**Background**

Liquid-cooled server trays slide into a rack, and their coolant joint sits at the back where nobody can see or reach it. We need a blind-mate liquid quick coupling in two halves, one on each unit. It joins and opens as the tray goes home. It shuts itself as the tray is pulled out, with the line still under pressure.

**Goals**

- Pass 2 l/min in either direction with no more than 0.3 bar lost.
- Lose no more than 0.02 ml at each parting.
- Join with the two units up to 0.8 mm out of line in any direction.
- Give full flow wherever the tray stops within 0.5 mm either side of its nominal depth.
- Need no more than 70 N to push home at full pressure.
- Cost no more than 12 US dollars a pair to make, at 50,000 pairs a year.

**Constraints**

- The coolant is deionised water or 25% propylene glycol, at 17 to 65 °C. Working pressure is 6.9 bar, and nothing may burst at 20.7 bar.
- One half screws into a 7/16-20 UNF O-ring port (SAE J1926, size 4), 14 mm deep. Coolant comes through the port's floor and, in some hosts, also from a gallery round its inner end. Technicians carry a 16 mm spanner.
- The other half sits in a flat-floored pocket 15.9 mm across and 1.85 to 1.9 mm deep, over a hole of up to 6 mm. A gland plate, bored to suit, covers the pocket.
- With the tray home, the port's face and the pocket's floor are at most 30 mm apart.
- The tray's frame and latch hold the joint together. Parting must need no tool or release at the coupling.
- The maker turns small parts from bar. Its lathes have no face-grooving tool, and assembly is by hand.

The designer's answer:

**What a hidden joint under pressure must do**

The nose that enters the other half will be 6.65 mm across. At 6.9 bar it is pushed out with 34.7 mm² × 0.69 MPa = 24 N, which leaves 46 N of the 70 N for springs and seal drag. The spill limit is harder. Across a 4 mm bore, a pocket only 1.6 mm deep already holds 0.02 ml, so the valves must meet face to face with almost nothing between them.

**Two valves that meet flat**

Two ordinary sprung poppets that push each other open leave a cavity between them, and the weaker spring gives way first. I fix one side instead. The socket has a stem that stays still and a sprung sleeve round it. The plug has a sprung poppet. The plug's nose pushes the sleeve back, and the stem pushes the poppet in. Each valve has a definite pusher, and the shut faces are flat.

The 30 mm limit also settles how the halves overlap. The socket stands 18 mm out of its port and the plug is 25.4 mm long, so halves that only butted together would need 43.4 mm. Here the plug reaches 17.6 mm into the socket, and the pair takes 25.8 mm when fully seated.

**Catching a plug nobody can see**

The plug's 13.9 mm flange can slide 1.0 mm each way in the 15.9 mm pocket. Before mating it may lie 1.0 mm one way while the units are 0.8 mm out the other way. The 0.1 mm of axial play also lets the tip droop by 0.1/13.9 × 25.4 = 0.2 mm. The tip can therefore arrive 2.0 mm off. The socket's mouth is 11.4 mm wide, which catches a 6.65 mm nose up to 2.4 mm off.

The funnel slopes 25 degrees a side. The plug has a matching cone behind its nose, which seats in the funnel and ends the stroke.

**Handing over the seal before anything opens**

One O-ring in the socket's bore seals first on the sleeve, then on the nose. Both are 6.65 mm in diameter with 0.3 mm rounded rims, so the ring passes from one to the other. Its centre lies 0.9 mm behind the shut sleeve's face. The stem's own seal is centred 2.0 mm behind that face, so it opens later.

The poppet lies 0.4 mm inside the nose, so the sleeve moves 0.4 mm before the poppet does. Without that recess the plug's valve would open 0.4 mm sooner and use up much of the lead. I estimate the lead at 0.8 mm, still to be tested.

**A 9 mm² way through**

The stem's shank is 2 mm in a 4 mm valve bore, which leaves 9.4 mm². Behind its valve land the plug widens to 5.5 mm, which leaves about 9 mm² round each valve seal. At 2 l/min that is 3.7 m/s, or 0.07 bar for each velocity head. A 7 mm² passage would cost 0.11 bar a head, and three heads would break the limit.

Coolant enters through five 2 mm windows in the stem's foot and runs inside the spring. Six 2.3 mm cross ports in the tail open toward the gallery, where there is one. I count no flow from them, because the compressed spring lies behind them.

The sleeve's stroke is 7.9 mm. The valves are fully open for the last 1.5 mm of it, and the tray should stop in the middle of that band.

**Springs that shut against seal drag**

The socket spring is 0.7 mm wire, 6.9 mm outside. It gives 7.6 N shut, against an estimated 4.8 N of drag from two seals. The plug spring is 0.6 mm wire, 5.2 mm outside, and gives 5.9 N against about 2.4 N. Seated, they reach 16.6 and 13.9 N, at about 45% of the wire's strength, and both stay at least 1 mm clear of solid.

Line pressure helps both valves shut. It also pulls the shut stem forward with 12.6 mm² × 0.69 MPa = 8.7 N, slightly more than its spring holds. A step in the body limits that movement to 0.15 mm.

**A valve inside a 7/16 inch thread**

The spring chamber is 7.2 mm and runs through the thread's neck, which is 9.25 mm outside. That leaves 26.5 mm² of metal. At 5 N m the thread pulls about 2.2 kN, or 85 MPa, roughly half of what the neck bears. A solid fitting's usual torque would yield it, so 5 N m has to be on the fitting instructions.

Retaining rings hold the stem's foot and the plug's spring seat. A screwed cap would need a thread in a tail wall only 0.75 mm thick, and another operation. The foot and the seat can each be pressed 0.15 mm past their places, so that the rings can snap home.

**Sealing a flange that slides**

A 1.5 mm cord O-ring sits in a 1.1 mm deep groove in the flange's back. Its squeeze is 27% with the flange on the pocket's floor and 20% with it lifted 0.1 mm. The ring's inside is 8.5 mm, so it still surrounds a 6 mm hole at full float. The lathes cannot cut this groove, so it is milled.

**Metal, machines and bought parts**

Brass cuts faster, but deionised water can draw zinc from it. The largest blank is about 60 g of bar, so 316 stainless costs little more in metal, and I use it for all turned pieces.

At 50,000 pairs a year the six machined pieces are all turned from bar. The socket body then has its flats milled and its ports drilled and deburred in a jig. The foot's windows are also drilled in a jig, and the poppet's three flutes are milled. The springs are coiled from stainless spring wire with ground ends. The O-rings are EPDM in plain cord sizes, and they and the retaining rings are bought, which avoids moulding tools.

**Putting it together**

- **Socket:** fold the bore seal into its groove. From the tail, drop in the sleeve, the spring and the stem with its seal. Press the foot down, fit its ring, and roll the port seal over the thread.
- **Plug:** from the flange, put in the poppet with its seal, the spring and the seat, then the ring. Press in the face seal and grease both faces of the flange.

**Check against the brief**

- **Flow loss, 0.3 bar:** to be tested in both directions. About three velocity heads gives 0.2 bar.
- **Spill, 0.02 ml:** to be tested. I estimate 0.01 ml of room between the shut valves, lead-ins included.
- **Misalignment, 0.8 mm:** the float is met, at 1.0 mm. The sliding is to be tested, because the long plug can cock in its pocket if the flange runs dry.
- **Stopping depth, ±0.5 mm:** met on nominal sizes, at ±0.75 mm, or ±0.65 mm after taking off the flange's 0.1 mm of axial play. That leaves 0.15 mm at each end for the tolerances on length, which are still to be added up.
- **Push, 70 N:** met on paper at about 57 N (30.5 N of springs, 24 N of pressure, 2.4 N of drag). The drag is to be tested.
- **Pressure:** to be tested. The nose wall sees only 2.07 × 2.75/0.575 = 10 MPa at 20.7 bar. The part to watch is the 0.7 mm of flange under the face groove, which bends against the gland's edge.
- **Coolant and temperature:** met by stainless steel and EPDM, which bears water and glycol at over 100 °C, against the 65 °C asked.
- **Port, pocket and spanner:** met. The tail reaches 11.5 mm into the 14 mm port, the flange is 1.8 mm thick, and the flats are 15.9 mm.
- **Length, 30 mm:** met, at 27.3 mm at the shallow end of the full-flow band.
- **Parting without a tool or release:** met, as nothing latches the halves together.
- **Cost, 12 dollars:** not costed. Bar-turned parts, plain O-rings and retaining rings serve it, but pieces, bought parts and assembly must be priced before release.

Two weak spots remain open. The seal's lead over the first valve may shrink to about 0.1 mm at the worst tolerances, so the grooves and valve lands that set it need closer limits. The neck depends on the 5 N m limit being kept, which a plain spanner cannot ensure. The buyer has to be asked whether technicians can carry a torque-limiting one; if not, the neck must be made stronger.

design.py (build123d, millimetres) builds the pieces and their assembly, and ends with product, the parts list, where each made piece names the folder of its shop programs. Its other words: bodies: what moves as one, the first standing still; joins: how the copies of a body hold; joints: a tree, each at 0 in the pose drawn; after: joints that move first; loose: taken away before the rest moves; stops: copies that meet at the end of a range; followers: pushed along until they touch; springs: their two ends; order: each copy with the way it comes from, and how far; show: about six seconds of the product at work; stands: false if it is held, hung or bolted down; mounted: what a wall, door or bench holds; part_of: the larger machine; yearly: how many are made in a year; spec: the ratings, loads, sizes and flows of such a product; turn: leaves its place by turning; tools: tool points with their payload.

FILE: design.py
"""Miniature blind-mate liquid coupling, size 02: a socket and a plug, each with a flat-face valve."""
from math import asin, degrees, radians, tan

from build123d import *


def taper(d1, d2, angle=45):
    """Length of a cone between two diameters."""
    return abs(d1 - d2) / 2 / tan(radians(angle))


# What the two halves share
NOSE_D = 6.65
NOSE_BORE = 6.72
CONE_ANGLE = 25  # a side: the plug's cone seats in the socket's funnel and ends the stroke
VALVE_BORE = 4.0
PLAY = 0.05  # of what slides or slips in
HEAD_D = VALVE_BORE - PLAY
RECESS = 0.4  # the poppet lies this far inside the nose, so the sleeve moves first and hands the bore seal over early
EDGE = 0.1  # broken edges
LEAD_D, LEAD_IN = 4.5, 20  # mouth, and degrees a side, where the stem's seal enters the sleeve or the nose
LEAD_L = taper(LEAD_D, VALVE_BORE, LEAD_IN)
TIP_RADIUS = 0.3  # of nose and sleeve, which pass under the bore seal

# O-rings (bore, cord), 70 Shore and greased, and their grooves
VALVE_SEAL = (2.2, 1.0)  # stretched 7%, so that the flow leaves it in its groove
BORE_SEAL = (6.5, 1.0)  # this one of 60 Shore, to drag less on the sleeve
PORT_SEAL = (8.92, 1.83)  # SAE J1926 size 4
FACE_SEAL = (8.5, 1.5)  # 1% tight in its groove's outer wall, which bears the pressure
GROOVE_W = 1.2  # for a cord of 1
VALVE_GROOVE_D, BORE_GROOVE_D = 2.35, 8.35  # 16% and 15% squeeze
LAND = 0.5  # beside a groove

# Light single-turn retaining rings for bores: the springs press them against the rear walls of their grooves
STEM_RING = dict(t=0.38, wall=0.64, groove_d=8.38, groove_w=0.46)  # for a bore of 8
SEAT_RING = dict(t=0.3, wall=0.51, groove_d=6.3, groove_w=0.4)  # for a bore of 6
RING_GAP, RING_CHAMFER = 2.0, 0.2
END_PLAY = 0.15  # foot and seat can be pressed this far past their places, so that their rings snap home

# Socket body: z runs from the mouth to the tail
BARREL_D, BARREL_L, SOCKET_L = 16.85, 18.0, 29.5
MOUTH_CHAMFER, REAR_CHAMFER = 0.5, 0.2
FLATS, FLATS_AF, FLATS_L, RUNOUT_ANGLE = 6, 15.9, 12.3, 40  # for a 5/8 inch or 16 mm spanner
RUNOUT_L = taper(BARREL_D, FLATS_AF, RUNOUT_ANGLE)
MOUTH_D, MOUTH_EDGE = 11.4, 0.2
FUNNEL_L = taper(MOUTH_D, NOSE_BORE, CONE_ANGLE)
THREAD_D, THREAD_PITCH, THREAD_END = 11.11, 1.27, 24.8  # 7/16-20 UNF-2A, for an SAE J1926 size 4 port
NECK_D, NECK_L, NECK_FILLET = 9.25, 2.0, 0.3  # holds the port seal; tighten to 5 N m, half of what it bears
NECK_END = BARREL_L + NECK_L
TAIL_D = 9.5
PORTS, PORT_D, PORT_Z = 6, 2.3, 26.2
SLEEVE_Z = 9.7  # the shut sleeve's face
BORE_GROOVE_Z = SLEEVE_Z + TIP_RADIUS
CHAMBER_D, CHAMBER_Z = 7.2, BORE_GROOVE_Z + GROOVE_W + LAND  # guides the spring, and its step stops the sleeve
FOOT_BORE, FOOT_T = 8.0, 0.7
STEM_RING_Z = SOCKET_L - LAND - STEM_RING["t"]
FOOT_Z = STEM_RING_Z - FOOT_T
FOOT_STEP_Z = FOOT_Z - END_PLAY

# Valve stem and sleeve: z runs back from their faces
STEM_Z = SLEEVE_Z  # flush with the shut sleeve
STEM_L = STEM_RING_Z - STEM_Z
STEM_D, STEM_FILLET, FOOT_D = 2.0, 0.2, FOOT_BORE - PLAY
STEM_GROOVE_Z, STEM_HEAD_L = 1.4, 2.8  # behind the bore seal, which so lies on the nose before the valve opens
WINDOWS, WINDOW_D, WINDOW_CIRCLE = 5, 2.0, 4.5  # in the foot: coolant from the port's floor passes straight into the spring's bore
COLLAR_D, COLLAR_Z, COLLAR_T = CHAMBER_D - 2 * PLAY, CHAMBER_Z - SLEEVE_Z, 0.4  # coolant escapes past it as the sleeve shuts
HUB_D, HUB_Z, SLEEVE_L = 5.3, COLLAR_Z + COLLAR_T, 3.4  # centres the spring

# Plug body: z runs from the tip to the flange
PLUG_L, NOSE_L, SHANK_D = 25.4, 12.5, 8.9
SHANK_Z = NOSE_L + taper(NOSE_D, SHANK_D, CONE_ANGLE)
FLANGE_D, FLANGE_T, FLANGE_FILLET = 13.9, 1.8, 0.5  # size 02 flange: greased on both faces, it floats 1 each way in a pocket of 15.9, 1.85 to 1.9 deep
FLANGE_Z = PLUG_L - FLANGE_T
TIP_SINK_D, TIP_SINK_L = 5.2, 0.2
TIP_LAND, STOP_ANGLE = 2.3, 30  # the valve bore ends in a cone that stops the poppet and leads its seal in
GUIDE_BORE = 5.5  # guides poppet and spring over the whole stroke, and leaves 9 mm2 round the valve seals
GUIDE_BORE_Z = TIP_LAND + taper(VALVE_BORE, GUIDE_BORE, STOP_ANGLE)
SEAT_BORE, SEAT_T = 6.0, 0.8
SEAT_RING_Z = PLUG_L - LAND - SEAT_RING["t"]
SEAT_Z = SEAT_RING_Z - SEAT_T
SEAT_STEP_Z = SEAT_Z - END_PLAY
FACE_GROOVE_ID, FACE_GROOVE_OD, FACE_GROOVE_DEPTH = 7.4, 11.4, 1.1  # 27% squeeze, 20% with the flange lifted; surrounds a port of 6 at full float

# Poppet and spring seat: z runs back from their faces
POPPET_HEAD_L = TIP_LAND - RECESS - taper(HEAD_D, VALVE_BORE, STOP_ANGLE)
GUIDE_D, GUIDE_END = GUIDE_BORE - PLAY, 6.8
GUIDE_Z = POPPET_HEAD_L + taper(HEAD_D, GUIDE_D, STOP_ANGLE)
SPIGOT_D, POPPET_L = 3.8, 7.4  # centres the spring
FLUTES, FLUTE_D, FLUTE_CIRCLE, FLUTE_Z = 3, 5.0, 6.3, 2.1  # pass the coolant into the spring's bore
SEAT_D, SEAT_HOLE = SEAT_BORE - PLAY, 4.2

# Springs: 7.6 and 5.9 N when shut, against 4.8 and 2.4 N of seal drag; 17 and 14 N at full stroke, 45% of the wire's strength
SOCKET_SPRING = dict(wire=0.7, outer=6.9, active_coils=7.75, free_length=22.5, fitted_length=FOOT_Z - SLEEVE_Z - HUB_Z)
PLUG_SPRING = dict(wire=0.6, outer=5.2, active_coils=11, free_length=22.2, fitted_length=SEAT_Z - RECESS - GUIDE_END)

MATED_DEPTH = taper(MOUTH_D, NOSE_D, CONE_ANGLE) + NOSE_L
STROKE = MATED_DEPTH - SLEEVE_Z
POPPET_STROKE = STROKE - RECESS
DWELL = STROKE - STEM_HEAD_L - GUIDE_BORE_Z  # the last 1.5 of the stroke, with the valves fully open; the host stops in its middle
UP = (Align.CENTER, Align.CENTER, Align.MIN)


def half_section(*corners):
    """The face between the axis and an outline of (diameter, z)."""
    with BuildSketch(Plane.XZ) as half:
        with BuildLine():
            Polyline((0, corners[0][1]), *[(d / 2, z) for d, z in corners], (0, corners[-1][1]), close=True)
        make_face()
    return half.sketch


def band(inner, outer, z, width):
    """The section of a groove or tube."""
    return half_section((outer, z), (outer, z + width)) - half_section((inner, z), (inner, z + width))


def ring_groove(ring, bore, end):
    """The section of a retaining ring's groove, one land inside the end of its bore."""
    return band(bore, ring["groove_d"], end - LAND - ring["groove_w"], ring["groove_w"])


def rim(part, d, z):
    """The round edge of that diameter at that height."""
    return [e for e in part.edges().filter_by(GeomType.CIRCLE) if abs(2 * e.radius - d) + abs(e.arc_center.Z - z) < 0.001]


def make_socket_body():
    with BuildPart() as body:
        # Barrel, neck, thread and tail
        revolve(half_section(
            (BARREL_D, 0), (BARREL_D, BARREL_L), (NECK_D, BARREL_L), (NECK_D, NECK_END),
            (THREAD_D, NECK_END + taper(NECK_D, THREAD_D)), (THREAD_D, THREAD_END - taper(THREAD_D, TAIL_D)),
            (TAIL_D, THREAD_END), (TAIL_D, SOCKET_L)))
        # Funnel, nose bore, spring chamber and the foot's seat
        revolve(half_section(
            (MOUTH_D, 0), (NOSE_BORE, FUNNEL_L), (NOSE_BORE, CHAMBER_Z), (CHAMBER_D, CHAMBER_Z),
            (CHAMBER_D, FOOT_STEP_Z), (FOOT_BORE, FOOT_STEP_Z), (FOOT_BORE, SOCKET_L)), mode=Mode.SUBTRACT)
        revolve(band(NOSE_BORE, BORE_GROOVE_D, BORE_GROOVE_Z, GROOVE_W), mode=Mode.SUBTRACT)
        revolve(ring_groove(STEM_RING, FOOT_BORE, SOCKET_L), mode=Mode.SUBTRACT)
        chamfer(rim(body, BARREL_D, 0), MOUTH_CHAMFER)
        chamfer(rim(body, MOUTH_D, 0), MOUTH_EDGE)
        chamfer(rim(body, BARREL_D, BARREL_L) + rim(body, TAIL_D, SOCKET_L), REAR_CHAMFER)
        chamfer(rim(body, NOSE_BORE, BORE_GROOVE_Z) + rim(body, NOSE_BORE, BORE_GROOVE_Z + GROOVE_W), EDGE)
        chamfer(rim(body, FOOT_BORE, SOCKET_L), RING_CHAMFER)
        fillet(rim(body, NECK_D, BARREL_L), NECK_FILLET)
        # Spanner flats, which run out in a bevel
        with BuildSketch(Plane.YZ):
            with BuildLine():
                past = BARREL_D - FLATS_AF / 2
                Polyline((FLATS_AF / 2, 0), (past, 0), (past, FLATS_L + 2 * RUNOUT_L), (FLATS_AF / 2, FLATS_L), close=True)
            make_face()
        flat = extrude(amount=BARREL_D / 2, both=True, mode=Mode.PRIVATE)
        with PolarLocations(0, FLATS):
            add(flat, mode=Mode.SUBTRACT)
        # Cross ports, in line with the flats
        with Locations((0, 0, PORT_Z)), PolarLocations(0, PORTS):
            Cylinder(PORT_D / 2, TAIL_D, rotation=(90, 0, 0), align=UP, mode=Mode.SUBTRACT)
    return body.part


def make_valve_stem():
    with BuildPart() as stem:
        revolve(half_section(
            (HEAD_D, 0), (HEAD_D, STEM_HEAD_L), (STEM_D, STEM_HEAD_L + taper(HEAD_D, STEM_D)),
            (STEM_D, STEM_L - FOOT_T), (FOOT_D, STEM_L - FOOT_T), (FOOT_D, STEM_L)))
        revolve(band(VALVE_GROOVE_D, HEAD_D, STEM_GROOVE_Z, GROOVE_W), mode=Mode.SUBTRACT)
        chamfer(rim(stem, HEAD_D, 0), EDGE)
        fillet(rim(stem, STEM_D, STEM_L - FOOT_T), STEM_FILLET)
        with Locations((0, 0, STEM_L)), PolarLocations(WINDOW_CIRCLE / 2, WINDOWS):
            Hole(WINDOW_D / 2, FOOT_T)
    return stem.part


def make_valve_sleeve():
    with BuildPart() as sleeve:
        revolve(half_section(
            (NOSE_D, 0), (NOSE_D, COLLAR_Z), (COLLAR_D, COLLAR_Z), (COLLAR_D, HUB_Z), (HUB_D, HUB_Z), (HUB_D, SLEEVE_L)))
        # Valve bore, with a lead-in at each end
        revolve(half_section((LEAD_D, 0), (VALVE_BORE, LEAD_L), (VALVE_BORE, SLEEVE_L - LEAD_L), (LEAD_D, SLEEVE_L)), mode=Mode.SUBTRACT)
        fillet(rim(sleeve, NOSE_D, 0), TIP_RADIUS)
    return sleeve.part


def make_plug_body():
    with BuildPart() as body:
        # Nose, cone, shank and flange
        revolve(half_section(
            (NOSE_D, 0), (NOSE_D, NOSE_L), (SHANK_D, SHANK_Z), (SHANK_D, FLANGE_Z), (FLANGE_D, FLANGE_Z), (FLANGE_D, PLUG_L)))
        # Countersink, lead-in, valve bore, the cone that stops the poppet, its guide and the seat's bore
        revolve(half_section(
            (TIP_SINK_D, 0), (LEAD_D, TIP_SINK_L), (VALVE_BORE, TIP_SINK_L + LEAD_L), (VALVE_BORE, TIP_LAND), (GUIDE_BORE, GUIDE_BORE_Z),
            (GUIDE_BORE, SEAT_STEP_Z), (SEAT_BORE, SEAT_STEP_Z), (SEAT_BORE, PLUG_L)), mode=Mode.SUBTRACT)
        revolve(ring_groove(SEAT_RING, SEAT_BORE, PLUG_L), mode=Mode.SUBTRACT)
        revolve(band(FACE_GROOVE_ID, FACE_GROOVE_OD, PLUG_L - FACE_GROOVE_DEPTH, FACE_GROOVE_DEPTH), mode=Mode.SUBTRACT)
        fillet(rim(body, NOSE_D, 0), TIP_RADIUS)
        fillet(rim(body, SHANK_D, FLANGE_Z), FLANGE_FILLET)
        chamfer(rim(body, FLANGE_D, FLANGE_Z) + rim(body, FLANGE_D, PLUG_L), EDGE)
        chamfer(rim(body, SEAT_BORE, PLUG_L), RING_CHAMFER)
    return body.part


def make_poppet():
    with BuildPart() as poppet:
        revolve(half_section(
            (HEAD_D, 0), (HEAD_D, POPPET_HEAD_L), (GUIDE_D, GUIDE_Z), (GUIDE_D, GUIDE_END),
            (SPIGOT_D, GUIDE_END), (SPIGOT_D, POPPET_L)))
        revolve(band(VALVE_GROOVE_D, HEAD_D, LAND, GROOVE_W), mode=Mode.SUBTRACT)
        chamfer(rim(poppet, HEAD_D, 0), EDGE)
        with Locations((0, 0, FLUTE_Z)), PolarLocations(FLUTE_CIRCLE / 2, FLUTES):
            Cylinder(FLUTE_D / 2, POPPET_L, align=UP, mode=Mode.SUBTRACT)
    return poppet.part


def make_spring_seat():
    with BuildPart() as seat:
        Cylinder(SEAT_D / 2, SEAT_T, align=UP)
        Hole(SEAT_HOLE / 2)
    return seat.part


def coil(size):
    with BuildPart() as spring:
        revolve(band(size["outer"] - 2 * size["wire"], size["outer"], 0, size["fitted_length"]))
    return spring.part


def make_socket_spring():
    return coil(SOCKET_SPRING)


def make_plug_spring():
    return coil(PLUG_SPRING)


def make_o_ring(bore, cord):
    with BuildPart() as ring:
        Torus((bore + cord) / 2, cord / 2)
    return ring.part


def make_retaining_ring(size):
    outer = size["groove_d"]
    with BuildPart() as ring:
        revolve(band(outer - 2 * size["wall"], outer, 0, size["t"]))
        Box(RING_GAP, outer, size["t"], align=(Align.CENTER, Align.MIN, Align.MIN), mode=Mode.SUBTRACT)
    return ring.part


SOCKET_HEIGHT, SOCKET_TILT, SOCKET_ROLL = 8.1, 2, 4
PLUG_TIP, PLUG_YAW = (21.1, -3.0), 40
PLUG_TILT = degrees(asin((FLANGE_D - NOSE_D) / 2 / FLANGE_Z))
socket = Pos(0, 0, SOCKET_HEIGHT) * Rot(SOCKET_TILT - 90, 0, SOCKET_ROLL)
plug = Pos(*PLUG_TIP, NOSE_D / 2) * Rot(0, 0, -PLUG_YAW) * Rot(PLUG_TILT - 90, 0, 0)
socket_axis, plug_axis = Plane(socket).z_dir, Plane(plug).z_dir


def on(half, z, x=0):
    return half * Pos(x, 0, z)


def at(half, z, x=0):
    return list(on(half, z, x).position)


APPROACH = 3
chord = on(socket, -APPROACH).position - plug.position
swing_axis = chord.cross(socket_axis + plug_axis).normalized()
SWING = swing_axis.cross(-plug_axis).get_angle(swing_axis.cross(socket_axis))
swing_centre = plug.position + chord / 2 + swing_axis.cross(chord) / 2 / tan(radians(SWING / 2))
PUSH = APPROACH + MATED_DEPTH

if __name__ == "__main__":
    valve_seal = make_o_ring(*VALVE_SEAL)
    assembly = Compound(children=[
        socket * make_socket_body(),  # Socket body-1
        on(socket, BORE_GROOVE_Z + GROOVE_W / 2) * make_o_ring(*BORE_SEAL),  # Bore seal-1
        on(socket, SLEEVE_Z) * make_valve_sleeve(),  # Valve sleeve-1
        on(socket, SLEEVE_Z + HUB_Z) * make_socket_spring(),  # Socket spring-1
        on(socket, STEM_Z) * make_valve_stem(),  # Valve stem-1
        on(socket, STEM_Z + STEM_GROOVE_Z + GROOVE_W / 2) * valve_seal,  # Valve seal-1
        on(socket, STEM_RING_Z) * make_retaining_ring(STEM_RING),  # Stem ring-1
        on(socket, BARREL_L + PORT_SEAL[1] / 2) * make_o_ring(*PORT_SEAL),  # Port seal-1
        plug * make_plug_body(),  # Plug body-1
        on(plug, RECESS) * make_poppet(),  # Poppet-1
        on(plug, RECESS + LAND + GROOVE_W / 2) * valve_seal,  # Valve seal-2
        on(plug, RECESS + GUIDE_END) * make_plug_spring(),  # Plug spring-1
        on(plug, SEAT_Z) * make_spring_seat(),  # Spring seat-1
        on(plug, SEAT_RING_Z) * make_retaining_ring(SEAT_RING),  # Seat ring-1
        on(plug, PLUG_L - FACE_GROOVE_DEPTH + FACE_SEAL[1] / 2) * make_o_ring(*FACE_SEAL),  # Face seal-1
    ])

STEEL = {"material": "stainless steel 316", "finish": "stainless steel"}  # 316L
POLISHED = {**STEEL, "finish": "polished stainless steel"}
WIRE = {"material": "stainless steel 304", "finish": "stainless steel"}
EPDM = {"material": "rubber EPDM", "finish": "black rubber"}
CLIP = {"material": "stainless spring steel 301", "finish": "stainless steel", "flexible": True}  # 302
THREAD = {"male": True, "d": THREAD_D, "pitch": THREAD_PITCH, "from": [0, 0, NECK_END], "to": [0, 0, THREAD_END]}
MATED, SHORT, TOUCHING = [{"mate.turn": SWING, "mate.slide": APPROACH + depth} for depth in (MATED_DEPTH, MATED_DEPTH - DWELL, SLEEVE_Z)]
PRESSURE, FLOW = 6.9, 2.08  # bar, l/min
WATER = {"of": "water", "bar": PRESSURE, "lpm": FLOW, "bore": 3, "in": at(socket, SOCKET_L - LAND)}

product = {
    "name": "Blind-mate liquid coupling, size 02",
    "yearly": 50000,
    "pieces": {
        "Socket body": {"folder": "socket_body", **POLISHED, "threads": [THREAD]},
        "Valve stem": {"folder": "valve_stem", **STEEL},
        "Valve sleeve": {"folder": "valve_sleeve", **STEEL},
        "Socket spring": {"folder": "socket_spring", **WIRE},
        "Plug body": {"folder": "plug_body", **POLISHED},
        "Poppet": {"folder": "poppet", **STEEL},
        "Plug spring": {"folder": "plug_spring", **WIRE},
        "Spring seat": {"folder": "spring_seat", **STEEL},
        "Valve seal": {"bought": "ORING %gx%g" % VALVE_SEAL, **EPDM},
        "Bore seal": {"bought": "ORING %gx%g" % BORE_SEAL, **EPDM},
        "Port seal": {"bought": "ORING %gx%g" % PORT_SEAL, **EPDM},
        "Face seal": {"bought": "ORING %gx%g" % FACE_SEAL, **EPDM},
        "Stem ring": {"bought": f"light internal retaining ring for a bore of {FOOT_BORE:g}, stainless", **CLIP},
        "Seat ring": {"bought": f"light internal retaining ring for a bore of {SEAT_BORE:g}, stainless", **CLIP},
    },
    "bodies": {  # each spring is listed with its valve, though only its front end moves with it
        "socket": ["Socket body-1"],
        "sleeve": ["Valve sleeve-1", "Socket spring-1"],
        "plug": ["Plug body-1", "Spring seat-1", "Seat ring-1", "Face seal-1"],
        "poppet": ["Poppet-1", "Valve seal-2", "Plug spring-1"],
    },
    # The face seal is pressed into its groove's outer wall
    "joins": [["Stem ring-1", "Socket body-1", "snap"], ["Seat ring-1", "Plug body-1", "snap"], ["Face seal-1", "Plug body-1", "press"]],
    "joints": [
        {"name": "mate", "type": "turn-slide", "on": "socket", "moves": "plug", "at": list(swing_centre), "axis": list(socket_axis),
         "about": list(swing_axis), "range": {"slide": [0, PUSH], "turn": [0, SWING]}, "after": {"mate.turn": SWING}, "loose": True},
        # Both valves stop opening when the plug's cone seats in the funnel
        {"name": "sleeve", "type": "slide", "on": "socket", "moves": "sleeve", "at": at(socket, SLEEVE_Z), "axis": list(socket_axis), "range": [0, STROKE]},
        {"name": "poppet", "type": "slide", "on": "plug", "moves": "poppet", "at": at(plug, RECESS), "axis": list(plug_axis), "range": [0, POPPET_STROKE]},
    ],
    "followers": [
        {"joint": "sleeve", "between": ["Valve sleeve-1", "Plug body-1"], "toward": -1},
        {"joint": "poppet", "between": ["Poppet-1", "Valve stem-1"], "toward": -1},
    ],
    "stops": [
        {"joint": "mate.slide", "at": PUSH, "between": ["Plug body-1", "Socket body-1"]},
        {"joint": "sleeve", "at": 0, "between": ["Valve sleeve-1", "Socket body-1"]},
        {"joint": "poppet", "at": 0, "between": ["Poppet-1", "Plug body-1"]},
    ],
    "springs": [
        {"copy": "Socket spring-1", "from": ["sleeve", at(socket, SLEEVE_Z + HUB_Z)], "to": ["socket", at(socket, FOOT_Z)]},
        {"copy": "Plug spring-1", "from": ["poppet", at(plug, RECESS + GUIDE_END)], "to": ["plug", at(plug, SEAT_Z)]},
    ],
    "order": [
        {"put": ["Socket body-1"]},
        {"put": ["Bore seal-1"], "from": list(-socket_axis), "travel": 15},
        {"put": ["Valve sleeve-1"], "from": list(socket_axis), "travel": 25},
        {"put": ["Socket spring-1"], "from": list(socket_axis), "travel": 25},
        {"group": "stem", "steps": [{"put": ["Valve stem-1"]}, {"put": ["Valve seal-1"], "from": list(-socket_axis), "travel": 5}]},
        {"put": ["@stem"], "from": list(socket_axis), "travel": 25},
        {"put": ["Stem ring-1"], "from": list(socket_axis), "travel": 5},
        {"put": ["Port seal-1"], "from": list(socket_axis), "travel": 15},
        {"put": ["Plug body-1"], "from": [0, 0, 1], "travel": 20},
        {"group": "poppet", "steps": [{"put": ["Poppet-1"]}, {"put": ["Valve seal-2"], "from": list(-plug_axis), "travel": 5}]},
        {"put": ["@poppet"], "from": list(plug_axis), "travel": 30},
        {"put": ["Plug spring-1"], "from": list(plug_axis), "travel": 25},
        {"put": ["Spring seat-1"], "from": list(plug_axis), "travel": 5},
        {"put": ["Seat ring-1"], "from": list(plug_axis), "travel": 5},
        {"put": ["Face seal-1"], "from": list(plug_axis), "travel": 5},
    ],
    "show": [
        {"move": {"mate.turn": SWING}, "seconds": 1.2},
        {"move": {"mate.slide": PUSH}, "seconds": 2},
        {"move": {"mate.slide": 0}, "seconds": 1.6},
        {"move": {"mate.turn": 0}, "seconds": 1.2},
    ],
    "stands": False,
    "mounted": ["Socket body-1"],
    "part_of": "liquid-cooled server tray",

    "spec": {
        "grams": 35,
        "mates": [["Socket body-1", "7/16-20 UNF"]],
        "loop": {"of": "PG25", "lpm": FLOW, "bar": PRESSURE, "drop_bar": 0.23},
        # The hand grips the tray that carries the plug, and the tray's latch is the release
        "swap": {"pull": list(-socket_axis), "grip": "Plug body-1", "tools": False},
        "flows": [
            # From behind the stem's foot through the pair, at both ends of the dwell, and through the socket's own valve
            *[{**WATER, "out": at(socket, MATED_DEPTH - SEAT_Z), "open": depth, "shut": TOUCHING} for depth in (MATED, SHORT)],
            {**WATER, "out": at(socket, FUNNEL_L), "open": {"sleeve": STROKE}, "shut": {"sleeve": 0}},
        ],
        "loads": [{"in": "Socket body-1", "bar": PRESSURE}, {"in": "Plug body-1", "bar": PRESSURE}],
    },
}
